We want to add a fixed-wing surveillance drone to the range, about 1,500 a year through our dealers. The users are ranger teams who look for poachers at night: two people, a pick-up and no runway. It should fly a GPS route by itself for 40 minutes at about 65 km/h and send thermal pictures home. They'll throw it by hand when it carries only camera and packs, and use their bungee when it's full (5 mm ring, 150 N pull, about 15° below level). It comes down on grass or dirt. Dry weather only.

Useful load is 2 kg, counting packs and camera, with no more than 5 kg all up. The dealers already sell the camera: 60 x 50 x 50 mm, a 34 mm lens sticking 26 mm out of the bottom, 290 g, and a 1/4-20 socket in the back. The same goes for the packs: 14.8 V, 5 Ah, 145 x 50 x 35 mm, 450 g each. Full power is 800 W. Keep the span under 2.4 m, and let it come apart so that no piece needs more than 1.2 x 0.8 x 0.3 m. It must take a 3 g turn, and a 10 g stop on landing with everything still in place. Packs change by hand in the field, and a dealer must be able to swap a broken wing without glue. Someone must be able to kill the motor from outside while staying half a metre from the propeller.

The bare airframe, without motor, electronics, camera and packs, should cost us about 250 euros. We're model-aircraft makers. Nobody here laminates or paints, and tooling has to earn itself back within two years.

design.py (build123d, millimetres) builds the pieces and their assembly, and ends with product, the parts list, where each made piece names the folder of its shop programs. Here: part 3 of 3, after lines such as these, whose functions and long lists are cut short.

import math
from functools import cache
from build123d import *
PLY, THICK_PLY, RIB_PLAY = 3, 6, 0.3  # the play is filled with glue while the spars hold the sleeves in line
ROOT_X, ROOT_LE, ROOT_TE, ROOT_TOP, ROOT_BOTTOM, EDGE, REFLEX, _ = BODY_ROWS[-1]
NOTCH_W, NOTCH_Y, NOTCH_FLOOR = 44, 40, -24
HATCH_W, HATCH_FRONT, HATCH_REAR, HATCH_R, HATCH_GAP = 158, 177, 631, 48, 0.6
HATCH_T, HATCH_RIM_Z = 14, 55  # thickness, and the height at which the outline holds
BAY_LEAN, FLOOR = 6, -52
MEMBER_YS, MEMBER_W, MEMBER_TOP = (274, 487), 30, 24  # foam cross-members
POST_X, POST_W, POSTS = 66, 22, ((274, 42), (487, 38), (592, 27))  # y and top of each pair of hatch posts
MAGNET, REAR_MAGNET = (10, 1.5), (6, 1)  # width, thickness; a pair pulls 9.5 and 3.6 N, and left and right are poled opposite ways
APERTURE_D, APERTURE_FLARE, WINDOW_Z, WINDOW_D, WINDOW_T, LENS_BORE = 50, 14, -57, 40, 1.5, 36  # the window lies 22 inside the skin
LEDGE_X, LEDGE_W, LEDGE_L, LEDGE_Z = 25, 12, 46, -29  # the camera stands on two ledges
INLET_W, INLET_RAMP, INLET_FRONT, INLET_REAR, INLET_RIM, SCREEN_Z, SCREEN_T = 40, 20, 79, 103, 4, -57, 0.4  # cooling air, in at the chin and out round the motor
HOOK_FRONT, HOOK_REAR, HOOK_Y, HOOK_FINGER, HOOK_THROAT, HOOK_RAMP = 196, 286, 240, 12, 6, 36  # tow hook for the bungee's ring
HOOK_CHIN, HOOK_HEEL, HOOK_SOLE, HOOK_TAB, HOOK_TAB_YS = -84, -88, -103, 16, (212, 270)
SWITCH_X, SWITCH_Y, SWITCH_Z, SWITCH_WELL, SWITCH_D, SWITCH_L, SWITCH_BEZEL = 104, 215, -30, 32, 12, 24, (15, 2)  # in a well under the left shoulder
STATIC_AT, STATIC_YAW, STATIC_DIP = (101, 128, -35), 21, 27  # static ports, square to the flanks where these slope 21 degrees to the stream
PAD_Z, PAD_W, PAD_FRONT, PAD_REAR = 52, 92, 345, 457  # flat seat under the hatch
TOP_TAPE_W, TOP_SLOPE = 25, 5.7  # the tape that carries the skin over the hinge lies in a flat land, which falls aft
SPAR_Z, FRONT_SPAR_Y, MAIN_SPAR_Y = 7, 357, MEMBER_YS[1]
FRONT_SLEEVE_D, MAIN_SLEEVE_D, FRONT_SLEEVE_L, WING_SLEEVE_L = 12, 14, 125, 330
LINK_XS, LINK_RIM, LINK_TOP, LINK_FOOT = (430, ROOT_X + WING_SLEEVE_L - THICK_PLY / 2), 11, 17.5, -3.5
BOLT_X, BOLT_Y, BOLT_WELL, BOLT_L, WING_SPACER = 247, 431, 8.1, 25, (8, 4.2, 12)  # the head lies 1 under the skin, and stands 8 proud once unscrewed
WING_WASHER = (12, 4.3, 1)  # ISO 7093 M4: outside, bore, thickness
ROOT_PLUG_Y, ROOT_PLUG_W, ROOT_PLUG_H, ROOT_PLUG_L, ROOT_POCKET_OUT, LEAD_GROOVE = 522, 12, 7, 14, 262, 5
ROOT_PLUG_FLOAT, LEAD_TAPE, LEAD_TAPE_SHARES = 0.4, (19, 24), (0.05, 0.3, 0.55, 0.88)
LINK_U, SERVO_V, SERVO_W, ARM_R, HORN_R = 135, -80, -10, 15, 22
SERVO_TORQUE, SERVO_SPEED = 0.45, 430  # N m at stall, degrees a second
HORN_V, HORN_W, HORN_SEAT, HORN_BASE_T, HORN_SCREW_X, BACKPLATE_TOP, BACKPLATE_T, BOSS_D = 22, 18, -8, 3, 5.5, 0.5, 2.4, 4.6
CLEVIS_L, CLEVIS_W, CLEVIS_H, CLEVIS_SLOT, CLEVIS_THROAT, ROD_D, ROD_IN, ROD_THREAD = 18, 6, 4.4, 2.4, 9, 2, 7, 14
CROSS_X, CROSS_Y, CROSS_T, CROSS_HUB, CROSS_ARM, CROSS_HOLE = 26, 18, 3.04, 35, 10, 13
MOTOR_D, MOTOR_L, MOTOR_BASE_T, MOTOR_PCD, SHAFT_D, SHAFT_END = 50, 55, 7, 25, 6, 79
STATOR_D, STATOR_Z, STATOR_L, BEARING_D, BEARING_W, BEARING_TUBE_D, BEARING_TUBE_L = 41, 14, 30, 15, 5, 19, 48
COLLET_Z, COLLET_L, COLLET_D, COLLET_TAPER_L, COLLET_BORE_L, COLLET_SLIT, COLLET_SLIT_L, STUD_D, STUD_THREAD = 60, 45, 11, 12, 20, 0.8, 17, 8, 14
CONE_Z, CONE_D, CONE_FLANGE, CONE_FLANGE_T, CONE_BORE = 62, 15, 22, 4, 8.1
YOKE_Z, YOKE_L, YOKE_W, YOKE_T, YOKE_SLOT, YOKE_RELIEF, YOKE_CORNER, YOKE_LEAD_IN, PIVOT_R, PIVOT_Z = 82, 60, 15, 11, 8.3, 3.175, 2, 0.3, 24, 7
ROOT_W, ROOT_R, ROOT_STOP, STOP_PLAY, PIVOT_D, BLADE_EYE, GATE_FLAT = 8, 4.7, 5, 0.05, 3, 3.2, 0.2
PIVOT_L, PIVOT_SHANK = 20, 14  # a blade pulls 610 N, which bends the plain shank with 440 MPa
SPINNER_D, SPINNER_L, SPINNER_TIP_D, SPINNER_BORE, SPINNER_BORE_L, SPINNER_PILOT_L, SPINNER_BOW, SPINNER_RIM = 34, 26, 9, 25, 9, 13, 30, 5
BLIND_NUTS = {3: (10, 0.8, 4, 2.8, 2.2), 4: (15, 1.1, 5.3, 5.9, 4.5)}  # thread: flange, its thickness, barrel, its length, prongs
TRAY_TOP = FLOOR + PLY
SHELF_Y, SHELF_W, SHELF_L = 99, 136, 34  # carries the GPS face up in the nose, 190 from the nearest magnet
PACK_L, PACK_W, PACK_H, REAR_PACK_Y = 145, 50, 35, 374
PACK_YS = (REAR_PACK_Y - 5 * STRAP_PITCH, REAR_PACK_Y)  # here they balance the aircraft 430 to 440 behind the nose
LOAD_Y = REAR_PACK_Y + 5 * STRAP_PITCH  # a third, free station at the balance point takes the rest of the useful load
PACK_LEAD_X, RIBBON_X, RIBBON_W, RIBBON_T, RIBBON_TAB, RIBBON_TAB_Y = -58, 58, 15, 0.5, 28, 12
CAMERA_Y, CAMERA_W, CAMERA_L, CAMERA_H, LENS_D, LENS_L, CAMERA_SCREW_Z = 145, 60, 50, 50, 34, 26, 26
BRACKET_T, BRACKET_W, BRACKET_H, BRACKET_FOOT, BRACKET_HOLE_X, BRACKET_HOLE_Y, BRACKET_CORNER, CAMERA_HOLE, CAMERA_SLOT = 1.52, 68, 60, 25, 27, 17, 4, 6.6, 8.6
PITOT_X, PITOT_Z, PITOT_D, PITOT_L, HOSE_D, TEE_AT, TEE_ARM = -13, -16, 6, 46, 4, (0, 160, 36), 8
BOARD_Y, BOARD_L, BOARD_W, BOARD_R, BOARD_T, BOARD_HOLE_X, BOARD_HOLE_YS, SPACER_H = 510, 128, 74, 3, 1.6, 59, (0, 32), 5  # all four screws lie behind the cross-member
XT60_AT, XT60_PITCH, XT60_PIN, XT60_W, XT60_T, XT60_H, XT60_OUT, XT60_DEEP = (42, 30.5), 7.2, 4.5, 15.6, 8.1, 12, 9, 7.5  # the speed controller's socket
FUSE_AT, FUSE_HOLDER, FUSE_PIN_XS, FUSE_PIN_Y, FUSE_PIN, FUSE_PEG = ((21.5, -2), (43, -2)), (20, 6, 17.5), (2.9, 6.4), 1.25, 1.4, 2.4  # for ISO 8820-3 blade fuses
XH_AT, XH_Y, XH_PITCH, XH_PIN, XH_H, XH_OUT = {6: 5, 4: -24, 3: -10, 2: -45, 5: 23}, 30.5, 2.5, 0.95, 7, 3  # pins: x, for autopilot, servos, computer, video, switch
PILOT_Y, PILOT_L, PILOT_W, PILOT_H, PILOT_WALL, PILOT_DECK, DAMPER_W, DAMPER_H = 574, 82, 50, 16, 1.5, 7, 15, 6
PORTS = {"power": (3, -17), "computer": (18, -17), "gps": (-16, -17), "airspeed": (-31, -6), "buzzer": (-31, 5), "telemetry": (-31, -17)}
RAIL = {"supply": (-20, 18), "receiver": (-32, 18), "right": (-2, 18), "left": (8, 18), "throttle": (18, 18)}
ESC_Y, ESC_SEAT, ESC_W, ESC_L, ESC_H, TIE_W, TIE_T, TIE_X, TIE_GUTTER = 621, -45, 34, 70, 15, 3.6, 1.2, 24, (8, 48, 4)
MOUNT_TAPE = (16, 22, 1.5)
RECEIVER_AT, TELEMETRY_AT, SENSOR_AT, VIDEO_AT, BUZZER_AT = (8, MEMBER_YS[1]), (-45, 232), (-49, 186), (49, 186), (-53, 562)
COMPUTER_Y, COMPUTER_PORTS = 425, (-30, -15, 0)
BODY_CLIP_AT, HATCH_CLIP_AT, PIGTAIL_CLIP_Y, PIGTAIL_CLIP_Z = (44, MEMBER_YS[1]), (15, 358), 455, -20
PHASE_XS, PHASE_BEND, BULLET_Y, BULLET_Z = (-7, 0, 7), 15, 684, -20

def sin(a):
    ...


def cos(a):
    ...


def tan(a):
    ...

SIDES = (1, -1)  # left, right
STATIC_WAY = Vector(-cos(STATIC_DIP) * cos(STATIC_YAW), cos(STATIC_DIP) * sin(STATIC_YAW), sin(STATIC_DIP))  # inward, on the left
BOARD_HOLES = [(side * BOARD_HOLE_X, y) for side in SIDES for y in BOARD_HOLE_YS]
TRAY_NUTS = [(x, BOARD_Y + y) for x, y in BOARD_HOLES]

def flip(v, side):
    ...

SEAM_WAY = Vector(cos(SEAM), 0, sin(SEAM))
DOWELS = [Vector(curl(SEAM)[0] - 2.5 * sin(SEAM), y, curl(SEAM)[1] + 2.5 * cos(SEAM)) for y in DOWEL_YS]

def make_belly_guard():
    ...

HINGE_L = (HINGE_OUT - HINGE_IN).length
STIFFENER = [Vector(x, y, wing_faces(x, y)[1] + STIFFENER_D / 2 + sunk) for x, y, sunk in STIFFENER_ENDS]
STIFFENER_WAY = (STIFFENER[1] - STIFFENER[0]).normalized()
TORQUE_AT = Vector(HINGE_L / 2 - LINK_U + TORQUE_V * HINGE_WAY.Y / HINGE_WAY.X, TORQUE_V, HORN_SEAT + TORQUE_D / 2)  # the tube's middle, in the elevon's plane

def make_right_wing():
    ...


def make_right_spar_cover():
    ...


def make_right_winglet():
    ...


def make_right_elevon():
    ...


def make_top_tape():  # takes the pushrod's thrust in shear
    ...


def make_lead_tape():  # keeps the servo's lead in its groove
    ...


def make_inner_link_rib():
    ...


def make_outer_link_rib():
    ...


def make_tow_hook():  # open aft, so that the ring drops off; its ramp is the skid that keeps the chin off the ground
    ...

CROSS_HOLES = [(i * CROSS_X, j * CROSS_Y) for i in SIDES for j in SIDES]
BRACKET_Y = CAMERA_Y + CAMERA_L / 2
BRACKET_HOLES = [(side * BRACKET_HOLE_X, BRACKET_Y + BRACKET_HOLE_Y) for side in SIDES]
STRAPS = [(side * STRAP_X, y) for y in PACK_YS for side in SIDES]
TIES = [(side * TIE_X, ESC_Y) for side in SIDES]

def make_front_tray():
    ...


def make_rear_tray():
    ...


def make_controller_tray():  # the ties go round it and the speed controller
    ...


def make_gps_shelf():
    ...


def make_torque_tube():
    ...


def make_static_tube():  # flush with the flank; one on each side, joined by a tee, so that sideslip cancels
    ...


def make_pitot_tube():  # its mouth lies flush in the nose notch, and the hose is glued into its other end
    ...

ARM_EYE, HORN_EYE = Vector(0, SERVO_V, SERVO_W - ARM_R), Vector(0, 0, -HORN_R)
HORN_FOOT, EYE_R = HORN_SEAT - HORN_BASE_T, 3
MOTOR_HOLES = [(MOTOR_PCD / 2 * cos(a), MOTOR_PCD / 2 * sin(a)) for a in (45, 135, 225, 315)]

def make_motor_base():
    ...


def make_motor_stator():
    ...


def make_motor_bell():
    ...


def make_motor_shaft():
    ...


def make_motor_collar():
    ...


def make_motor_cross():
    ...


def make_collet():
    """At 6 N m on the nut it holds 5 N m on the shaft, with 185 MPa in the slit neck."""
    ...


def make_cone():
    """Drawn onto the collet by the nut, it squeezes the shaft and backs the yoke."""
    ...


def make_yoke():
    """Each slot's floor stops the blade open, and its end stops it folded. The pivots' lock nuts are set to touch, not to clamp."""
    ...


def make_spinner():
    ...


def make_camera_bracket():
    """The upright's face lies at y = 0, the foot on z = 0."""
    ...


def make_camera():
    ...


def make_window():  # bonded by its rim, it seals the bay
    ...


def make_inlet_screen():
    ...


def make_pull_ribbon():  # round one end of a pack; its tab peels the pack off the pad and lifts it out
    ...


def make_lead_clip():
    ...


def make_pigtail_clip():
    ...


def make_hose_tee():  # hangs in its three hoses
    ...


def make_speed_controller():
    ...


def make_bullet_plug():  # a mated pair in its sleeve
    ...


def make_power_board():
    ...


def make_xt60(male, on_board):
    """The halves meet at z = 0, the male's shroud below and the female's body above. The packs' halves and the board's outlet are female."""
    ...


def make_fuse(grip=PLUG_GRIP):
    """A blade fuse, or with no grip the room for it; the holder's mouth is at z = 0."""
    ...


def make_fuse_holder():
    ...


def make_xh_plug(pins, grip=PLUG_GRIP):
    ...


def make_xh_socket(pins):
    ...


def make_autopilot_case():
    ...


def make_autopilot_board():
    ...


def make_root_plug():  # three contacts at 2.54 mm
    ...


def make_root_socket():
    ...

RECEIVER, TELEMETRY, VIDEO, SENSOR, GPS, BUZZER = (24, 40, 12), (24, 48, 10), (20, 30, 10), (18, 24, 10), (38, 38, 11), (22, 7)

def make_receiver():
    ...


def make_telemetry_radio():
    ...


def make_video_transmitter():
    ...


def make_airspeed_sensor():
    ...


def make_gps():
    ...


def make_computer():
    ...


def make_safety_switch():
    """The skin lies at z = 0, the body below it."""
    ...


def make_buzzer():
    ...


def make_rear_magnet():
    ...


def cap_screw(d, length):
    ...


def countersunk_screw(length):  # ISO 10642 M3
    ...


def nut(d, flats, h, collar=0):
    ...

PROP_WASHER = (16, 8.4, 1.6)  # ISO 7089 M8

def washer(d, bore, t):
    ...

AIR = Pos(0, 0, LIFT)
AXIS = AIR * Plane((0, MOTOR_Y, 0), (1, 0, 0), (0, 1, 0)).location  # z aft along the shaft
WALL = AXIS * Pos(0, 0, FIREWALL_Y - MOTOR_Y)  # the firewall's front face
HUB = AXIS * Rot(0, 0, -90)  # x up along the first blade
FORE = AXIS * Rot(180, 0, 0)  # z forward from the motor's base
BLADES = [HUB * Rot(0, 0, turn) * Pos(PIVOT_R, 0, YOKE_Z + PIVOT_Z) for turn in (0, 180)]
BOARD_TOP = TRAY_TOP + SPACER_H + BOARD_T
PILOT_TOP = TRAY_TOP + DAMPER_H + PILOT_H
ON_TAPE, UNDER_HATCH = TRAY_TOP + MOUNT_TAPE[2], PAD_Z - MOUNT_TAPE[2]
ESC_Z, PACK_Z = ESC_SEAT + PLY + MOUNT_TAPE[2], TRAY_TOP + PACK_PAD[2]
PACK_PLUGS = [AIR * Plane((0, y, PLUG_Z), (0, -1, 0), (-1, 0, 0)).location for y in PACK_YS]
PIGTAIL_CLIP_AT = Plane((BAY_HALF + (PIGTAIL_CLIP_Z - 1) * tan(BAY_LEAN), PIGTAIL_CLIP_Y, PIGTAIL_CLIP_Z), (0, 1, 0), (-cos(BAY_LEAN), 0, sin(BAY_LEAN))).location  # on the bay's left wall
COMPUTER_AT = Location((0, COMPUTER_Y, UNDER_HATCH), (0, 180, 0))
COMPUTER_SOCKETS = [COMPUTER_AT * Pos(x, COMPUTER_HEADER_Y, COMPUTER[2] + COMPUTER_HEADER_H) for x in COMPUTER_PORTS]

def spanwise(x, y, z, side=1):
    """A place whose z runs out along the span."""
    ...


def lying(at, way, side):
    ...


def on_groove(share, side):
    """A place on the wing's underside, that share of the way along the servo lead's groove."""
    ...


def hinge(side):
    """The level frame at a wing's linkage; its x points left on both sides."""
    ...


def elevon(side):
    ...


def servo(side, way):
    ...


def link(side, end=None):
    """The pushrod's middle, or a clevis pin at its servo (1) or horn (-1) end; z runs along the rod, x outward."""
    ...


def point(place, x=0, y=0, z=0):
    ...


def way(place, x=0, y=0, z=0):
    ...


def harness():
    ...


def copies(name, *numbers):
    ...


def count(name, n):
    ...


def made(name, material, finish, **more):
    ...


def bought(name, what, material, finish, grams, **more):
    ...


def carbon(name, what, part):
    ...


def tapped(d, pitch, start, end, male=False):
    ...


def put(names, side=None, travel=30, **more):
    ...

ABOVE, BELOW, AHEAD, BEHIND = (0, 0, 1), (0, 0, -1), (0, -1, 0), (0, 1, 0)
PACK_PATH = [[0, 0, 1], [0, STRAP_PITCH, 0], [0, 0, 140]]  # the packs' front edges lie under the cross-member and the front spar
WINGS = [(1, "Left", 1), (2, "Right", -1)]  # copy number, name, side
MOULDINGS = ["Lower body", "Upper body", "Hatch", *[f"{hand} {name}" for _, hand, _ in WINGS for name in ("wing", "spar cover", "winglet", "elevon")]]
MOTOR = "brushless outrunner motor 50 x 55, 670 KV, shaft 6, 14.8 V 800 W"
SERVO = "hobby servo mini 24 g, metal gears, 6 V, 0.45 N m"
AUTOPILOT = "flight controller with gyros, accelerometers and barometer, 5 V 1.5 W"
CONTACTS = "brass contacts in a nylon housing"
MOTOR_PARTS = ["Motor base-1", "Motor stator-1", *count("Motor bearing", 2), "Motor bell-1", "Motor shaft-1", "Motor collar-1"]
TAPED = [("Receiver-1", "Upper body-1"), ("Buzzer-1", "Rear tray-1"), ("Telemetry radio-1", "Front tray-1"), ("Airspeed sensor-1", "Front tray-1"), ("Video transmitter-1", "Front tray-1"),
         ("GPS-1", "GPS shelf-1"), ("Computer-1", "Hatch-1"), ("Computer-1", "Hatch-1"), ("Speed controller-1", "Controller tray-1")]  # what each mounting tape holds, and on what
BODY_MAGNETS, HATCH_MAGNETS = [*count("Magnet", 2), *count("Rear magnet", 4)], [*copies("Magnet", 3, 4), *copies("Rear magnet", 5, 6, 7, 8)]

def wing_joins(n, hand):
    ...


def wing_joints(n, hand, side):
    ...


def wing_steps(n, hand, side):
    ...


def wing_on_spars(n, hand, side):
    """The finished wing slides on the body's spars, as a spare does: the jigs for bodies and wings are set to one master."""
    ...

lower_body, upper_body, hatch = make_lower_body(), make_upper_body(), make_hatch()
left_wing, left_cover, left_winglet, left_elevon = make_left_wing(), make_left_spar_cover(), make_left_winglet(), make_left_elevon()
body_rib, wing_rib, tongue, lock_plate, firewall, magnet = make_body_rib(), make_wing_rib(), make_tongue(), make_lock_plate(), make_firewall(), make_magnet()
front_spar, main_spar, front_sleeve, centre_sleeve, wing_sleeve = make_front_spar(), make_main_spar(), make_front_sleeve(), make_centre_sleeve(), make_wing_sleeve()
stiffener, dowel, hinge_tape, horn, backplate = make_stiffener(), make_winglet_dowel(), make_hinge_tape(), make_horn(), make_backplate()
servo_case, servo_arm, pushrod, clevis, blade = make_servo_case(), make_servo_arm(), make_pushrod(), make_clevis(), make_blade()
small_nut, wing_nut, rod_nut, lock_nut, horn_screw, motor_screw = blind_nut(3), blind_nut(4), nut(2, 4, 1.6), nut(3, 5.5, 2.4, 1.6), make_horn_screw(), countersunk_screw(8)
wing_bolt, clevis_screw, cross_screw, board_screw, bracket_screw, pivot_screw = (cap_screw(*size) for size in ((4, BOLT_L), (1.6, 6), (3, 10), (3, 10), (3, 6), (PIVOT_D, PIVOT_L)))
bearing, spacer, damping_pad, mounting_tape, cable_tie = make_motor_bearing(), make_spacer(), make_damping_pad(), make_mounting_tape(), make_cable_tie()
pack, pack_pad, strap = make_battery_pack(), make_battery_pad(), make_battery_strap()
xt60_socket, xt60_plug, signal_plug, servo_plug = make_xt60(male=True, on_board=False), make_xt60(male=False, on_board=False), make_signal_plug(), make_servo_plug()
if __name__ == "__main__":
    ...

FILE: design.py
    fuse_holder, fuse, pitot_tube, lead_tape, wing_washer = make_fuse_holder(), make_fuse(), make_pitot_tube(), make_lead_tape(), washer(*WING_WASHER)
    root_socket, root_plug, bullet_plug = make_root_socket(), make_root_plug(), make_bullet_plug()
    rear_magnet, inner_link, outer_link, top_tape, torque_tube = make_rear_magnet(), make_inner_link_rib(), make_outer_link_rib(), make_top_tape(), make_torque_tube()
    static_tube, pull_ribbon, lead_clip, wing_spacer = make_static_tube(), make_pull_ribbon(), make_lead_clip(), washer(*WING_SPACER)
    on_board, turned_over = AIR * Pos(0, BOARD_Y, BOARD_TOP), Rot(180, 0, 0)
    assembly = Compound(children=[
        AIR * lower_body,  # Lower body-1
        AIR * upper_body,  # Upper body-1
        AIR * hatch,  # Hatch-1
        AIR * make_belly_guard(),  # Belly guard-1
        AIR * left_wing,  # Left wing-1
        AIR * make_right_wing(),  # Right wing-1
        AIR * left_cover,  # Left spar cover-1
        AIR * make_right_spar_cover(),  # Right spar cover-1
        AIR * left_winglet,  # Left winglet-1
        AIR * make_right_winglet(),  # Right winglet-1
        elevon(1) * left_elevon,  # Left elevon-1
        elevon(-1) * make_right_elevon(),  # Right elevon-1
        *[AIR * Pos(side * POST_X, y, z + sunk) * magnet for sunk in (-MAGNET[1], 0) for side in SIDES for y, z in POSTS[:1]],  # Magnet
        *[AIR * Pos(side * POST_X, y, z + sunk) * rear_magnet for sunk in (-REAR_MAGNET[1], 0) for side in SIDES for y, z in POSTS[1:]],  # Rear magnet
        spanwise(0, 0, 0) * make_tow_hook(),  # Tow hook-1
        *[spanwise(side * (ROOT_X - PLY / 2), 0, 0) * body_rib for side in SIDES],  # Body rib
        *[spanwise(side * (ROOT_X + PLY / 2), 0, 0) * wing_rib for side in SIDES],  # Wing rib
        *[AIR * Location((side * BOLT_X, BOLT_Y, 0), (0, 0, 180 * (side < 0))) * tongue for side in SIDES],  # Tongue
        *[AIR * Location((side * BOLT_X, BOLT_Y, THICK_PLY), (0, 0, 180 * (side < 0))) * lock_plate for side in SIDES],  # Lock plate
        *[AIR * Pos(side * BOLT_X, BOLT_Y, 0) * turned_over * wing_nut for side in SIDES],  # Wing blind nut
        *[AIR * Pos(side * BOLT_X, BOLT_Y, THICK_PLY + PLY) * wing_washer for side in SIDES],  # Wing washer
        *[AIR * Pos(side * BOLT_X, BOLT_Y, THICK_PLY + PLY + WING_WASHER[2]) * wing_spacer for side in SIDES],  # Wing spacer
        *[AIR * Pos(side * BOLT_X, BOLT_Y, THICK_PLY + PLY + WING_WASHER[2] + WING_SPACER[2]) * wing_bolt for side in SIDES],  # Wing bolt
        spanwise(0, FRONT_SPAR_Y, SPAR_Z) * front_spar,  # Front spar-1
        spanwise(0, MAIN_SPAR_Y, SPAR_Z) * main_spar,  # Main spar-1
        spanwise(0, MAIN_SPAR_Y, SPAR_Z) * centre_sleeve,  # Centre sleeve-1
        *[spanwise(ROOT_X + out * FRONT_SLEEVE_L / 2, FRONT_SPAR_Y, SPAR_Z, side) * front_sleeve for out in (-1, 1) for side in SIDES],  # Front sleeve
        *[spanwise(ROOT_X + WING_SLEEVE_L / 2, MAIN_SPAR_Y, SPAR_Z, side) * wing_sleeve for side in SIDES],  # Wing sleeve
        *[lying((STIFFENER[0] + STIFFENER[1]) / 2, STIFFENER[1] - STIFFENER[0], side) * stiffener for side in SIDES],  # Stiffener
        *[spanwise(side * LINK_XS[0], 0, 0) * inner_link for side in SIDES],  # Inner link rib
        *[spanwise(side * LINK_XS[1], 0, 0) * outer_link for side in SIDES],  # Outer link rib
        *[lying(at, SEAM_WAY, side) * dowel for side in SIDES for at in DOWELS],  # Winglet dowel
        *[spanwise(ROOT_X, ROOT_PLUG_Y, ROOT_PLUG_H / 2, side) * root_socket for side in SIDES],  # Root socket
        *[spanwise(ROOT_X, ROOT_PLUG_Y, ROOT_PLUG_H / 2, side) * root_plug for side in SIDES],  # Root plug
        *[hinge(side) * Pos(side * (HINGE_L / 2 - LINK_U), 0, 0) * hinge_tape for side in SIDES],  # Hinge tape
        *[hinge(side) * Location((side * (HINGE_L / 2 - LINK_U), 0, 0), (-TOP_SLOPE, 0, 0)) * top_tape for side in SIDES],  # Top tape
        *[elevon(side) * Location(flip(TORQUE_AT, side), (0, 90, 0)) * torque_tube for side in SIDES],  # Torque tube
        *[on_groove(share, side) * lead_tape for side in SIDES for share in LEAD_TAPE_SHARES],  # Lead tape
        *[servo(side, (0, 1, 0)) * servo_case for side in SIDES],  # Servo case
        *[servo(side, (0, 0, -1)) * servo_arm for side in SIDES],  # Servo arm
        *[link(side) * pushrod for side in SIDES],  # Pushrod
        *[link(side, end) * clevis for side in SIDES for end in SIDES],  # Clevis
        *[link(side, end) * Pos(0, 0, CLEVIS_L) * rod_nut for side in SIDES for end in SIDES],  # Rod nut
        *[link(side, end) * Location((CLEVIS_W / 2, 0, 0), (0, 90, 0)) * clevis_screw for side in SIDES for end in SIDES],  # Clevis screw
        *[elevon(side) * horn for side in SIDES],  # Horn
        *[elevon(side) * backplate for side in SIDES],  # Backplate
        *[elevon(side) * Pos(k * HORN_SCREW_X, HORN_V, HORN_FOOT) * turned_over * horn_screw for side in SIDES for k in SIDES],  # Horn screw
        *[WALL * Pos(0, 0, z) * firewall for z in (0, PLY)],  # Firewall
        AIR * Pos(0, 0, FLOOR) * make_front_tray(),  # Front tray-1
        AIR * Pos(0, 0, FLOOR) * make_rear_tray(),  # Rear tray-1
        AIR * Pos(0, ESC_Y, ESC_SEAT) * make_controller_tray(),  # Controller tray-1
        AIR * Pos(0, SHELF_Y, -PLY) * make_gps_shelf(),  # GPS shelf-1
        *[WALL * Pos(x, y) * turned_over * small_nut for x, y in CROSS_HOLES],  # Blind nut
        *[AIR * Pos(x, y, FLOOR) * turned_over * small_nut for x, y in TRAY_NUTS + BRACKET_HOLES],  # Blind nut
        FORE * make_motor_cross(),  # Motor cross-1
        *[AXIS * Pos(x, y) * cross_screw for x, y in CROSS_HOLES],  # Cross screw
        *[FORE * Pos(x, y, CROSS_T) * motor_screw for x, y in MOTOR_HOLES],  # Motor screw
        AXIS * make_motor_base(),  # Motor base-1
        AXIS * make_motor_stator(),  # Motor stator-1
        *[AXIS * Pos(0, 0, z) * bearing for z in (BEARING_W / 2, BEARING_TUBE_L - BEARING_W / 2)],  # Motor bearing
        AXIS * make_motor_bell(),  # Motor bell-1
        AXIS * make_motor_shaft(),  # Motor shaft-1
        AXIS * Pos(0, 0, -2.6) * make_motor_collar(),  # Motor collar-1
        HUB * Pos(0, 0, COLLET_Z) * make_collet(),  # Collet-1
        HUB * Pos(0, 0, CONE_Z) * make_cone(),  # Cone-1
        HUB * Pos(0, 0, YOKE_Z) * make_yoke(),  # Yoke-1
        HUB * Pos(0, 0, YOKE_Z + YOKE_T) * washer(*PROP_WASHER),  # Prop washer-1
        HUB * Pos(0, 0, YOKE_Z + YOKE_T + PROP_WASHER[2]) * nut(STUD_D, 13, 6.8),  # Prop nut-1
        HUB * Pos(0, 0, YOKE_Z + YOKE_T) * make_spinner(),  # Spinner-1
        HUB * Pos(0, 0, YOKE_Z + YOKE_T + SPINNER_L) * countersunk_screw(20),  # Spinner screw-1
        *[place * blade for place in BLADES],  # Blade
        *[place * Location((0, YOKE_W / 2, 0), (-90, 0, 0)) * pivot_screw for place in BLADES],  # Pivot screw
        *[place * Location((0, -YOKE_W / 2, 0), (90, 0, 0)) * lock_nut for place in BLADES],  # Pivot nut
        AIR * Pos(0, ESC_Y, ESC_Z) * make_speed_controller(),  # Speed controller-1
        *[AIR * Pos(x, y, ESC_SEAT) * cable_tie for x, y in TIES],  # Cable tie
        *[lying((x, BULLET_Y, BULLET_Z), BEHIND, 1) * bullet_plug for x in PHASE_XS],  # Bullet plug
        on_board * Pos(0, 0, -BOARD_T) * make_power_board(),  # Power board-1
        *[AIR * Pos(x, y, TRAY_TOP + SPACER_H / 2) * spacer for x, y in TRAY_NUTS],  # Spacer
        *[on_board * Pos(x, y) * board_screw for x, y in BOARD_HOLES],  # Board screw
        *[place * xt60_socket for place in PACK_PLUGS],  # Power socket
        *[place * xt60_plug for place in PACK_PLUGS],  # Power plug
        on_board * Pos(*XT60_AT, XT60_OUT) * turned_over * make_xt60(male=False, on_board=True),  # Controller socket-1
        on_board * Pos(*XT60_AT, XT60_OUT) * turned_over * make_xt60(male=True, on_board=False),  # Controller plug-1
        *[on_board * Pos(x, y) * fuse_holder for x, y in FUSE_AT],  # Fuse holder
        *[on_board * Pos(x, y, FUSE_HOLDER[2]) * fuse for x, y in FUSE_AT],  # Fuse
        on_board * Pos(XH_AT[6], XH_Y) * make_xh_socket(6),  # Autopilot supply socket-1
        on_board * Pos(XH_AT[4], XH_Y) * make_xh_socket(4),  # Servo supply socket-1
        on_board * Pos(XH_AT[3], XH_Y) * make_xh_socket(3),  # Computer supply socket-1
        on_board * Pos(XH_AT[2], XH_Y) * make_xh_socket(2),  # Video supply socket-1
        on_board * Pos(XH_AT[5], XH_Y) * make_xh_socket(5),  # Switch supply socket-1
        on_board * Pos(XH_AT[6], XH_Y, XH_H) * make_xh_plug(6),  # Autopilot supply plug-1
        on_board * Pos(XH_AT[4], XH_Y, XH_H) * make_xh_plug(4),  # Servo supply plug-1
        on_board * Pos(XH_AT[3], XH_Y, XH_H) * make_xh_plug(3),  # Computer supply plug-1
        on_board * Pos(XH_AT[2], XH_Y, XH_H) * make_xh_plug(2),  # Video supply plug-1
        on_board * Pos(XH_AT[5], XH_Y, XH_H) * make_xh_plug(5),  # Switch supply plug-1
        *[AIR * Pos(i * (PILOT_L / 2 - 10), PILOT_Y + j * (PILOT_W / 2 - 10), TRAY_TOP) * damping_pad for i in SIDES for j in SIDES],  # Damping pad
        AIR * Pos(0, PILOT_Y, TRAY_TOP + DAMPER_H) * make_autopilot_case(),  # Autopilot case-1

        AIR * Pos(0, PILOT_Y, TRAY_TOP + DAMPER_H) * make_autopilot_board(),  # Autopilot board-1
        *[AIR * Pos(x, PILOT_Y + y, PILOT_TOP) * signal_plug for x, y in PORTS.values()],  # Signal plug
        AIR * Pos(VIDEO_AT[0], VIDEO_AT[1] + 8, ON_TAPE + VIDEO[2]) * signal_plug,  # Signal plug-7
        *[AIR * place * signal_plug for place in COMPUTER_SOCKETS],  # Signal plug
        *[AIR * Pos(x, PILOT_Y + y, PILOT_TOP) * servo_plug for x, y in RAIL.values()],  # Servo plug
        AIR * Location((*RECEIVER_AT, MEMBER_TOP), (0, 0, 90)) * mounting_tape,  # Mounting tape-1
        *[AIR * Pos(*at, TRAY_TOP) * mounting_tape for at in (BUZZER_AT, TELEMETRY_AT, SENSOR_AT, VIDEO_AT)],  # Mounting tape
        AIR * Pos(0, SHELF_Y, 0) * mounting_tape,  # Mounting tape-6
        *[AIR * Pos(side * 28, COMPUTER_Y, UNDER_HATCH) * mounting_tape for side in SIDES],  # Mounting tape
        AIR * Pos(0, ESC_Y, ESC_SEAT + PLY) * mounting_tape,  # Mounting tape-9
        AIR * Location((*RECEIVER_AT, MEMBER_TOP + MOUNT_TAPE[2]), (0, 0, 90)) * make_receiver(),  # Receiver-1
        AIR * Pos(*TELEMETRY_AT, ON_TAPE) * make_telemetry_radio(),  # Telemetry radio-1
        AIR * Pos(*BUZZER_AT, ON_TAPE) * make_buzzer(),  # Buzzer-1
        AIR * Pos(*SENSOR_AT, ON_TAPE) * make_airspeed_sensor(),  # Airspeed sensor-1
        AIR * Pos(*VIDEO_AT, ON_TAPE) * make_video_transmitter(),  # Video transmitter-1
        spanwise(SWITCH_X + SWITCH_BEZEL[0] / 2 * tan(1), SWITCH_Y, SWITCH_Z) * make_safety_switch(),  # Safety switch-1
        AIR * Pos(0, SHELF_Y, MOUNT_TAPE[2]) * make_gps(),  # GPS-1
        AIR * COMPUTER_AT * make_computer(),  # Computer-1
        AIR * Location((*BODY_CLIP_AT, MEMBER_TOP), (0, 0, 90)) * lead_clip,  # Lead clip-1
        AIR * Location((*HATCH_CLIP_AT, PAD_Z), (180, 0, 90)) * lead_clip,  # Lead clip-2
        AIR * PIGTAIL_CLIP_AT * make_pigtail_clip(),  # Pigtail clip-1
        lying((PITOT_X, NOTCH_Y + PITOT_L / 2, PITOT_Z), BEHIND, 1) * pitot_tube,  # Pitot tube-1
        *[lying(Vector(STATIC_AT) + STATIC_WAY * PITOT_L / 2, STATIC_WAY, side) * static_tube for side in SIDES],  # Static tube
        AIR * Pos(*TEE_AT) * make_hose_tee(),  # Hose tee-1
        AIR * Pos(0, (INLET_FRONT + INLET_REAR) / 2, SCREEN_Z) * make_inlet_screen(),  # Inlet screen-1
        AIR * Pos(0, CAMERA_Y, WINDOW_Z) * make_window(),  # Window-1
        AIR * Pos(0, CAMERA_Y, LEDGE_Z) * make_camera(),  # Camera-1
        AIR * Pos(0, BRACKET_Y, TRAY_TOP) * make_camera_bracket(),  # Camera bracket-1
        lying((0, BRACKET_Y + BRACKET_T, LEDGE_Z + CAMERA_SCREW_Z), BEHIND, 1) * cap_screw(6.35, 7.94),  # Camera screw-1
        *[AIR * Pos(x, y, TRAY_TOP + BRACKET_T) * bracket_screw for x, y in BRACKET_HOLES],  # Bracket screw
        *[AIR * Pos(0, y, z) * pack_pad for z in (TRAY_TOP, PACK_Z + PACK_H) for y in PACK_YS],  # Battery pad
        *[AIR * Pos(0, y, PACK_Z) * pack for y in PACK_YS],  # Battery pack
        *[AIR * Pos(RIBBON_X, y, PACK_Z) * pull_ribbon for y in PACK_YS],  # Pull ribbon
        *[AIR * Pos(x, y, FLOOR) * strap for x, y in STRAPS],  # Battery strap
    ])

    supplies = {"Autopilot": 6, "Servo": 4, "Computer": 3, "Video": 2, "Switch": 5}
    sockets = ["Controller socket-1", *count("Fuse holder", 2), *[f"{name} supply socket-1" for name in supplies]]
    product = {
        "name": "Flying-wing surveillance drone, 2.12 m span",
        "yearly": 1500,
        "pieces": {
            **{key: value for name in MOULDINGS for key, value in made(name, "foam", "white plastic").items()},
            **made("Belly guard", "PETG", "white plastic"),
            **{key: value for name in ("Body rib", "Wing rib", "Inner link rib", "Outer link rib", "Tongue", "Lock plate", "Tow hook", "Firewall", "Front tray", "Rear tray", "Controller tray", "GPS shelf")
               for key, value in made(name, "plywood", "plywood").items()},
            **made("Horn", "PA6", "white plastic"), **made("Backplate", "PA6", "white plastic"), **made("Blade", "PA6-GF30", "black plastic"),
            **made("Pushrod", "stainless steel 304", "stainless steel"), **made("Camera bracket", "aluminium 5052-H32", "aluminium"),
            **{key: value for name in ("Motor cross", "Cone", "Yoke", "Spinner") for key, value in made(name, "aluminium 6061-T6", "anodised aluminium").items()},
            **made("Collet", "aluminium 7075-T6", "anodised aluminium"),
            **made("Power board", "FR4", "green plastic"),
            **carbon("Front spar", "tube 10 x 8", front_spar), **carbon("Main spar", "tube 12 x 10", main_spar), **carbon("Front sleeve", "tube 12 x 10.2", front_sleeve),
            **carbon("Centre sleeve", "tube 14 x 12.2", centre_sleeve), **carbon("Wing sleeve", "tube 14 x 12.2", wing_sleeve),
            **carbon("Stiffener", "tube 8 x 6", stiffener), **carbon("Pitot tube", "tube 6 x 4", pitot_tube), **carbon("Winglet dowel", "rod 3", dowel),
            **carbon("Static tube", "tube 6 x 4", static_tube), **carbon("Torque tube", "tube 5 x 4, roll-wrapped", torque_tube),
            **bought("Top tape", "glass-fibre hinge tape 25 mm, cross-woven", "fabric", "white plastic", 2.5, flexible=True),
            **bought("Hinge tape", "glass-fibre hinge tape 19 mm", "fabric", "white plastic", 2, flexible=True),
            **bought("Lead tape", "glass-fibre tape 19 mm", "fabric", "white plastic", 0.1, flexible=True),
            **bought("Magnet", "block magnet 10 x 10 x 1.5, N35", "neodymium", "nickel", 1.1), **bought("Rear magnet", "block magnet 6 x 6 x 1, N35", "neodymium", "nickel", 0.3),
            **bought("Window", "infrared window 40 x 1.5, germanium, hard-coated for 8 to 14 um", "germanium", "dark grey plastic", 10),
            **bought("Inlet screen", "insect mesh 47 x 31, open to air, stainless", "stainless steel 304", "stainless steel", 0.6),
            **bought("Hose tee", "barbed tee for 4 mm silicone hose", "PA6", "white plastic", 0.2),
            **bought("Lead clip", "self-adhesive cable clamp for 7 x 2.4, nylon", "PA6", "white plastic", 0.5), **bought("Pigtail clip", "self-adhesive flat cable clamp for 18 x 4.2, nylon", "PA6", "white plastic", 1),
            **bought("Pull ribbon", "woven polyester band 15 x 230, a pull strap", "fabric", "red fabric", 1, flexible=True),
            **bought("Servo case", SERVO, "PA6-GF30", "black plastic", 22), **bought("Servo arm", SERVO, "acetal (POM)", "white plastic", 2),
            **bought("Clevis", "metal clevis M2 for a screw pin", "stainless steel 304", "stainless steel", 1.8,
                     threads=[tapped(2, 0.4, (0, 0, CLEVIS_L), (0, 0, CLEVIS_THROAT)), tapped(1.6, 0.35, (-CLEVIS_SLOT / 2, 0, 0), (-CLEVIS_W / 2, 0, 0))]),
            **bought("Motor base", MOTOR, "aluminium", "black paint", 42, threads=[tapped(3, 0.5, (x, y, 0), (x, y, MOTOR_BASE_T)) for x, y in MOTOR_HOLES]),
            **bought("Motor stator", MOTOR, "copper", "copper", 118), **bought("Motor bell", MOTOR, "steel", "black paint", 101),
            **bought("Motor shaft", MOTOR, "hardened shaft steel", "steel", 19), **bought("Motor collar", MOTOR, "steel", "steel", 2), **bought("Motor bearing", MOTOR, "bearing steel 100Cr6", "steel", 4),
            **bought("Speed controller", "brushless speed controller 70 A, 4 to 6 cells, with brake and a cut-off at 12 V", "aluminium", "blue plastic", 70),
            **bought("Bullet plug", "bullet plug and socket 3.5 mm, 60 A, sleeved", "brass", "black rubber", 2),
            **bought("Battery pack", "lithium-polymer battery pack 4S 14.8 V 5 Ah 30C, with balance lead", "lithium polymer", "blue plastic", 450),
            **bought("Battery pad", "self-adhesive hook-and-loop pad 30 x 40, both halves", "fabric", "black fabric", 1),
            **bought("Battery strap", "hook-and-loop strap 20 x 250", "fabric", "black fabric", 3, flexible=True),
            **bought("Cable tie", "cable tie 3.6 x 200, nylon, 180 N", "PA6", "black plastic", 0.7, flexible=True),
            **bought("Power socket", "XT60 cable socket, male, shrouded, 60 A", "PA6", "yellow plastic", 3.5), **bought("Power plug", "XT60 plug, female, 60 A", "PA6", "yellow plastic", 3.5),
            **bought("Controller socket", "XT60 board socket, female, 60 A", "PA6", "yellow plastic", 3.5), **bought("Controller plug", "XT60 plug, male, 60 A", "PA6", "yellow plastic", 3.5),
            **bought("Fuse holder", "board holder for a blade fuse, 20 x 6, 40 A", CONTACTS, "black plastic", 3), **bought("Fuse", "blade fuse 30 A 32 V, ISO 8820-3", "PA6", "green plastic", 1.4),
            **{key: value for name, pins in supplies.items() for kind in ("socket", "plug")
               for key, value in bought(f"{name} supply {kind}", f"JST XH {kind}, {pins} poles, 3 A each", "PA6", "white plastic", 0.5).items()},
            **bought("Signal plug", "JST GH plug, keyed", CONTACTS, "white plastic", 0.3),
            **bought("Servo plug", "servo plug, 3 poles at 2.54 mm, keyed", CONTACTS, "black plastic", 0.5),
            **bought("Root socket", "blind-mate wing socket, 3 floating poles at 2.54 mm", CONTACTS, "black plastic", 1.5), **bought("Root plug", "blind-mate wing plug, 3 poles at 2.54 mm", CONTACTS, "black plastic", 1.5),
            **bought("Autopilot case", AUTOPILOT, "ABS", "dark grey plastic", 20), **bought("Autopilot board", AUTOPILOT, "FR4", "green plastic", 18),
            **bought("Receiver", "radio-control receiver 2.4 GHz, 5 V 0.5 W", "ABS", "black plastic", 14),
            **bought("Telemetry radio", "telemetry radio 868 MHz with aerial, 5 V 1 W", "ABS", "black plastic", 22),
            **bought("Video transmitter", "video transmitter 5.8 GHz with aerial, 12 V 3 W", "aluminium", "red paint", 20),
            **bought("GPS", "GPS receiver with compass, 5 V 0.3 W", "ABS", "black plastic", 17),
            **bought("Computer", "single-board computer 85 x 56, 5 V 4 W", "FR4", "green plastic", 42),
            **bought("Airspeed sensor", "differential pressure sensor with barometer, I2C, 5 V", "ABS", "black plastic", 4),
            **bought("Safety switch", "latching push switch 12 mm with lamp, IP65, 24 V 1 A", "ABS", "red plastic", 6), **bought("Buzzer", "piezo buzzer 22 mm, 5 V", "ABS", "black plastic", 3),
            **bought("Camera", "thermal camera 640 x 512 with 19 mm lens, 12 V 2.5 W", "aluminium", "dark grey paint", 290,
                     threads=[tapped(6.35, 1.27, (0, CAMERA_L / 2, CAMERA_SCREW_Z), (0, CAMERA_L / 2 - 8, CAMERA_SCREW_Z))]),
            **bought("Damping pad", "self-adhesive damping foam pad 15 x 15 x 6", "foam", "grey rubber", 0.3),
            **bought("Mounting tape", "self-adhesive foam mounting pad 16 x 22", "foam", "grey rubber", 0.2),
            **bought("Spacer", "spacer sleeve 3.2 x 6 x 5, nylon", "PA6", "white plastic", 0.1),
            **bought("Camera screw", "socket cap screw 1/4-20 UNC x 5/16", "stainless steel 304", "stainless steel", 4.5, threads=[tapped(6.35, 1.27, (0, 0, 0), (0, 0, -7.94), male=True)]),
            **bought("Wing bolt", "socket cap screw M4 x 25 with a nylon locking patch", "stainless steel 304", "stainless steel", 3.2, threads=[tapped(4, 0.7, (0, 0, 0), (0, 0, -BOLT_L), male=True)]),
            **bought("Wing spacer", "spacer sleeve 4.2 x 8 x 12, nylon", "PA6", "white plastic", 0.5),
            **bought("Pivot screw", "folding-propeller pivot screw M3 x 20, socket head, 14 mm plain shank, class 12.9", "alloy steel 42CrMo4", "blackened steel", 1.5,
                     threads=[tapped(PIVOT_D, 0.5, (0, 0, -PIVOT_SHANK), (0, 0, -PIVOT_L), male=True)]),
            **bought("Wing washer", "large or penny washer ISO7093 M4, 12 x 1, zinc steel", "mild steel", "zinc steel", 0.77),
            **{key: value for name, m, pitch, grams in (("Blind nut", 3, 0.5, 0.6), ("Wing blind nut", 4, 0.7, 1.8))
               for key, value in bought(name, f"tee nut M{m} x {BLIND_NUTS[m][1] + BLIND_NUTS[m][3]:g}, four prongs, steel", "mild steel", "zinc steel", grams, threads=[tapped(m, pitch, (0, 0, -BLIND_NUTS[m][3]), (0, 0, BLIND_NUTS[m][1]))]).items()},
            **{name: {"bought": size} for name, size in {
                "Cross screw": "ISO4762 M3x10", "Board screw": "ISO4762 M3x10", "Bracket screw": "ISO4762 M3x6",
                "Spinner screw": "ISO10642 M3x20", "Clevis screw": "ISO4762 M1.6x6", "Motor screw": "ISO10642 M3x8", "Horn screw": "TAPPING 2.2x9.5", "Rod nut": "ISO4032 M2",
                "Pivot nut": "ISO10511 M3", "Prop nut": "ISO4032 M8", "Prop washer": "ISO7089 M8"}.items()},
        },
        "bodies": {
            "airframe": ["Lower body-1"],
            "hatch": ["Hatch-1", *HATCH_MAGNETS, *copies("Mounting tape", 7, 8), "Computer-1", *copies("Signal plug", 8, 9, 10), "Lead clip-2"],
            "propeller": ["Motor bell-1", "Motor shaft-1", "Motor collar-1", "Collet-1", "Cone-1", "Yoke-1", "Prop washer-1", "Prop nut-1", "Spinner-1", "Spinner screw-1", *count("Pivot screw", 2), *count("Pivot nut", 2)],
            "first blade": ["Blade-1"], "second blade": ["Blade-2"],
            **{f"{hand.lower()} elevon": [f"{hand} elevon-1", f"Torque tube-{n}", f"Horn-{n}", f"Backplate-{n}", *copies("Horn screw", 2 * n - 1, 2 * n)] for n, hand, _ in WINGS},
            **{f"{hand.lower()} servo arm": [f"Servo arm-{n}"] for n, hand, _ in WINGS},
            **{f"{hand.lower()} pushrod": [f"Pushrod-{n}", *[f"{name}-{k}" for name in ("Clevis", "Rod nut", "Clevis screw") for k in (2 * n - 1, 2 * n)]] for n, hand, _ in WINGS},
        },
        "joins": [
            *[["Lower body-1", other, "glue"] for other in ("Upper body-1", "Belly guard-1", "Front tray-1", "Rear tray-1", "Controller tray-1", "GPS shelf-1", "Tow hook-1", *count("Firewall", 2),
                                                            "Pitot tube-1", *count("Static tube", 2), "Safety switch-1", "Window-1", "Inlet screen-1", "Pigtail clip-1")],
            [*count("Firewall", 2), "glue"], ["Tow hook-1", "Front tray-1", "glue"],
            *[["Upper body-1", other, "glue"] for other in (*count("Firewall", 2), "Centre sleeve-1", "Lead clip-1", *BODY_MAGNETS)],
            *[["Hatch-1", other, "glue"] for other in (*HATCH_MAGNETS, "Lead clip-2")],
            *[join for n, hand, _ in WINGS for join in wing_joins(n, hand)],
            *[[f"Blind nut-{k}", wood, "glue"] for k, wood in enumerate(4 * ["Firewall-1"] + 4 * ["Rear tray-1"] + 2 * ["Front tray-1"], 1)],
            *[[f"Mounting tape-{k}", other, "glue"] for k, pair in enumerate(TAPED, 1) for other in pair],
            *[[pad, other, "glue"] for pad in count("Damping pad", 4) for other in ("Rear tray-1", "Autopilot case-1")],
            *[[f"Battery pad-{k}", other, "glue"] for k in (1, 2) for other in ("Front tray-1", f"Battery pack-{k}")],  # the pads' hooks and loops peel apart by hand
            *[[f"Battery pad-{k + 2}", f"{name}-{k}", "glue"] for k in (1, 2) for name in ("Battery pack", "Power socket")],
            *[[tie, "Speed controller-1", "tie"] for tie in count("Cable tie", 2)],  # drawn tight by its ratchet
            *[[f"Battery strap-{k}", f"Battery pack-{(k + 1) // 2}", "tie"] for k in (1, 2, 3, 4)],  # drawn tight and closed by hook and loop
            *[[f"Pull ribbon-{k}", f"Battery pack-{k}", "tie"] for k in (1, 2)],
            *[[socket, "Power board-1", "solder"] for socket in sockets],
            # plugs and fuses hold by their sprung contacts or latches, and pull out by hand
            *[[f"{part}-{k}", f"{holder}-{k}", "press"] for k in (1, 2) for part, holder in (("Power plug", "Power socket"), ("Fuse", "Fuse holder"))],
            ["Controller plug-1", "Controller socket-1", "press"],
            *[[f"{name} supply plug-1", f"{name} supply socket-1", "press"] for name in supplies],
            *[[f"Signal plug-{k}", unit, "press"] for k, unit in enumerate(6 * ["Autopilot board-1"] + ["Video transmitter-1"] + 3 * ["Computer-1"], 1)],
            *[[servo_lead, "Autopilot board-1", "press"] for servo_lead in count("Servo plug", 5)],
            ["Collet-1", "Motor shaft-1", "clamp"],  # the nut closes the jaws through the taper, not across the slit
            # removable thread lock on all that turns or shakes
            *[[screw, "Motor base-1", "glue"] for screw in count("Motor screw", 4)],
            *[[screw, f"Blind nut-{k}", "glue"] for k, screw in enumerate([*count("Cross screw", 4), *count("Board screw", 4), *count("Bracket screw", 2)], 1)],
            ["Prop nut-1", "Collet-1", "glue"], ["Spinner screw-1", "Collet-1", "glue"], ["Camera screw-1", "Camera-1", "glue"],
        ],
        "joints": [
            *[joint for wing in WINGS for joint in wing_joints(*wing)],
            {"name": "propeller", "type": "hinge", "on": "airframe", "moves": "propeller", "at": point(AXIS, 0, 0, BEARING_TUBE_L / 2), "axis": BEHIND},
            *[{"name": name, "type": "hinge", "on": "propeller", "moves": name, "at": point(place), "axis": way(place, 0, -1), "range": [0, 90], "holds_by": "load"}
              for name, place in zip(("first blade", "second blade"), BLADES)],
            {"name": "hatch", "type": "slide", "on": "airframe", "moves": "hatch", "at": point(AIR, 0, (HATCH_FRONT + HATCH_REAR) / 2, HATCH_RIM_Z), "axis": ABOVE, "range": [0, 60], "loose": True},  # six pairs of magnets hold it with 33 N against 19 N of suction; 17 N at the finger hole lift it
        ],
        "stops": [{"joint": name, "at": at, "between": [f"Blade-{k}", "Yoke-1"]} for k, name in enumerate(("first blade", "second blade"), 1) for at in (0, 90)],
        "slings": [[f"Top tape-{n}", "airframe", f"{hand.lower()} elevon"] for n, hand, _ in WINGS],
        "loops": [{"between": [f"{hand.lower()} pushrod", f"{hand.lower()} elevon"], "at": point(hinge(side), *HORN_EYE), "axis": way(hinge(side), 1)} for _, hand, side in WINGS],
        "drives": [
            *[{"joint": f"{hand.lower()} elevon", "by": [f"Servo case-{n}", f"Servo arm-{n}"], "rated": round(SERVO_TORQUE / 3 * HORN_R / ARM_R, 2), "peak": round(SERVO_TORQUE * HORN_R / ARM_R, 2),
               "speed": round(SERVO_SPEED * ARM_R / HORN_R), "brake": False} for n, hand, _ in WINGS],
            {"joint": "propeller", "by": ["Motor stator-1", "Motor bell-1"], "rated": 0.5, "peak": 0.7, "speed": 8250 * 6, "brake": False},
        ],
        # the useful load: camera and packs take 1.2 kg of it, and the rest is strapped down here, where it moves the balance point by 1
        "tools": [{"on": "Front tray-1", "at": point(AIR, 0, LOAD_Y, TRAY_TOP), "payload_kg": 2}],
        "balances": True,
        # 14.8 V, 60 A: two equally charged packs, always both -> XT60 on 12 AWG leads -> a 30 A fuse each -> shunt -> MOSFET switch -> XT60 -> 70 A speed controller; three phase leads with 60 A bullet plugs -> motor (55 A peak)
        # 14.4 V, 5 A: either pack, ahead of its fuse -> diode -> 5 A fuse -> four converters, each behind a smaller fuse of its own
        # 5 V, autopilot: 1.5 A time-lag fuse -> diode -> 470 uF, which bridge 9 ms while a short in the drive blows its fuses in 5 -> converter -> 6-pole lead (with pack voltage and current)
        # 6 V, servos: 2 A fuse -> converter -> 4-pole lead -> the autopilot's servo rail -> outputs 1 and 2 -> 22 AWG leads, root plugs -> left and right servo (1.2 A each at stall)
        # 5 V, computer: 1 A fuse -> converter -> 1.5 A fuse -> 3-pole lead, to two contacts a pole
        # 12 V, video: 1 A fuse -> converter -> 2-pole lead -> video transmitter -> camera, whose pictures return on that lead and on a second one to the computer
        # Flat packs: the speed controller stops the motor at 12 V, computer and video are shed at 11.3 V, and the buzzer warns; autopilot and servos are never switched off, and work down to 8 V
        # From the autopilot, each with its supply: output 3 -> speed controller, held to 800 W by the measured pack voltage and current; receiver; telemetry radio; GPS and compass; airspeed sensor (hoses to the pitot tube and the static ports); computer; buzzer
        # Stop: the latching safety switch in the left flank, 600 ahead of the propeller -> 5-pole lead -> the MOSFETs' gates. Released or unplugged, it cuts the drive's supply, whatever the autopilot does; its lamp shows the drive live. The pack plugs isolate everything
        "cables": harness(),
        "order": [
            {"group": "firewall", "steps": [put("Firewall-1"), put("Firewall-2", BEHIND), put(count("Blind nut", 4), AHEAD)]},
            {"group": "rear tray", "steps": [put("Rear tray-1"), put(copies("Blind nut", 5, 6, 7, 8), BELOW)]},
            {"group": "front tray", "steps": [put("Front tray-1"), put([*copies("Blind nut", 9, 10), "Tow hook-1"], BELOW),
                                              put(count("Battery strap", 4), in_place="threaded")]},  # threaded on the bench, and left open; an old strap draws its successor through
            {"group": "controller", "steps": [put("Controller tray-1"), put("Mounting tape-9", ABOVE), put("Speed controller-1", ABOVE), put(count("Cable tie", 2), in_place="tied")]},
            *[{"group": f"{hand} tongue", "steps": [put(f"Tongue-{n}"), put(f"Wing blind nut-{n}", BELOW)]} for n, hand, _ in WINGS],
            {"group": "upper body", "steps": [put("Upper body-1"), put(["Centre sleeve-1", *count("Front sleeve", 2)], BELOW), *[put(f"@{hand} tongue", BELOW) for _, hand, _ in WINGS],
                                              put(["Front spar-1", "Main spar-1"], (1, 0, 0), 800), put(BODY_MAGNETS, ABOVE, 70)]},  # the body jig holds the waxed spars and the tongues' bolt holes until the glue sets
            {"group": "motor", "steps": [put(MOTOR_PARTS), put("Motor cross-1", AHEAD), put(count("Motor screw", 4), AHEAD)]},
            {"group": "power board", "steps": [put("Power board-1"), put(sockets, ABOVE)]},
            {"group": "camera", "steps": [put("Camera-1"), put("Camera bracket-1", BEHIND), put("Camera screw-1", BEHIND)]},
            {"group": "rotor", "steps": [put("Yoke-1"), put(count("Blade", 2), BEHIND),
                                         *[put(f"{name}-{k}", way(place, 0, side)) for k, place in enumerate(BLADES, 1) for name, side in (("Pivot screw", 1), ("Pivot nut", -1))]]},
            {"group": "hatch", "steps": [put("Hatch-1"), put([*HATCH_MAGNETS, *copies("Mounting tape", 7, 8), "Lead clip-2"], BELOW, 50), put("Computer-1", BELOW, 50),
                                         put(copies("Signal plug", 8, 9, 10), BELOW)]},
            *[{"group": f"pack {k}", "steps": [put(f"Battery pack-{k}"), put(f"Battery pad-{k + 2}", ABOVE), put(f"Pull ribbon-{k}", in_place="tied")]} for k in (1, 2)],
            *[step for wing in WINGS for step in wing_steps(*wing)],
            put("Lower body-1"), put(["Belly guard-1", "Window-1", "Inlet screen-1"], BELOW, 40), put("@front tray", ABOVE, 120), put("@rear tray", ABOVE, 100), put("@controller", ABOVE, 100), put("@firewall", ABOVE, 80),
            put("Pitot tube-1", AHEAD, 100), *[put(f"Static tube-{n}", flip(-STATIC_WAY, side), 60) for n, _, side in WINGS],
            put("Safety switch-1", (1, 0, 0), 70), put("Pigtail clip-1", path=[[-5, 0, 0], [0, 0, 60]]), put("GPS shelf-1", ABOVE), put("Mounting tape-6", ABOVE), put("GPS-1", ABOVE),
            put("@upper body", ABOVE, 80), *[step for wing in WINGS for step in wing_on_spars(*wing)],
            put("@motor", BEHIND, 100), put(count("Cross screw", 4), BEHIND, 100), put(count("Bullet plug", 3), path=[[0, 0, 10], [0, -90, 0], [0, 0, 120]]),
            put(count("Spacer", 4), ABOVE, 140), put("@power board", path=[[0, 0, 3], [0, 34, 0], [0, 0, 140]]), put(count("Board screw", 4), ABOVE, 140),
            put([*count("Damping pad", 4), *count("Mounting tape", 3), "Lead clip-1"], ABOVE, 140), put(["Autopilot case-1", "Autopilot board-1"], ABOVE, 140),
            *[put(names, path=[[0, 0, 5], [0, 45, 0], [0, 0, 140]]) for names in (copies("Mounting tape", 4, 5), ["Airspeed sensor-1", "Video transmitter-1"])],
            put("@camera", path=[[0, 0, 8], [0, 60, 0], [0, 0, 140]]), put(count("Bracket screw", 2), ABOVE, 140), put("Hose tee-1", path=[[0, 50, 0], [0, 0, 80]]),
            put(["Receiver-1", "Buzzer-1", "Telemetry radio-1"], ABOVE, 140),
            put("Signal plug-7", path=[[0, 0, 10], [0, 35, 0], [0, 0, 140]]),
            put([*count("Signal plug", 6), *count("Servo plug", 5), *[f"{name} supply plug-1" for name in supplies], "Controller plug-1", *count("Fuse", 2)], ABOVE, 140),
            put("Collet-1", BEHIND, 40), put("Cone-1", BEHIND, 50), put("@rotor", BEHIND, 40), put("Prop washer-1", BEHIND), put("Prop nut-1", BEHIND), put("Spinner-1", BEHIND), put("Spinner screw-1", BEHIND),
            put(count("Battery pad", 2), path=PACK_PATH), put("@pack 1", path=PACK_PATH), put("@pack 2", path=PACK_PATH),
            put(count("Power socket", 2), ABOVE, 140), put(count("Power plug", 2), path=[[-XT60_DEEP - 1, 0, 0], [0, 0, 140]]), put("@hatch", ABOVE, 70),
        ],
        "show": [
            {"move": {"first blade": 85, "second blade": 85}, "seconds": 0.6},
            {"move": {"left elevon": 20, "right elevon": 20}, "seconds": 0.6},
            {"move": {"left elevon": -20, "right elevon": -20}, "seconds": 0.7},
            {"move": {"propeller": 360, "first blade": 0, "second blade": 0, "left elevon": 8, "right elevon": 8}, "seconds": 1.1},
            {"move": {"propeller": 1440, "left elevon": 25, "right elevon": -25}, "seconds": 1.1, "steady": True},
            {"move": {"propeller": 2880, "left elevon": -25, "right elevon": 25}, "seconds": 1.4, "steady": True},
            {"move": {"propeller": 3600, "left elevon": 0, "right elevon": 0}, "seconds": 0.7, "steady": True},
        ],
        "spec": {"grams": 3150, "size": [2120, 940, None], "volts": 14.8, "watts": 800,  # the flying mass is an estimate, with the foam at 30 kg/m3
                 "loads": [{"on": "Motor base-1", "newtons": 30, "way": AHEAD},  # static thrust
                           {"on": "Camera-1", "newtons": 29, "way": AHEAD}, *[{"on": name, "newtons": 44, "way": AHEAD} for name in count("Battery pack", 2)],  # 10 g in a belly landing
                           *[{"on": f"{hand} wing-1", "newtons": 35, "way": ABOVE, "at": point(AIR, side * 520, 500, SPAR_Z)} for _, hand, side in WINGS],  # lift in a 3 g turn
                           *[{"on": f"Stiffener-{n}", "newtons": 18, "way": ABOVE, "at": point(AIR, *flip(STIFFENER[0] + STIFFENER_WAY * 370, side))} for n, _, side in WINGS],  # its share beyond the spar's end
                           {"on": "Tow hook-1", "newtons": 150, "way": (0, -cos(15), -sin(15)), "at": point(AIR, 0, HOOK_Y - HOOK_THROAT / 2, HOOK_HEEL - HOOK_THROAT / 2)}]},  # the bungee
    }
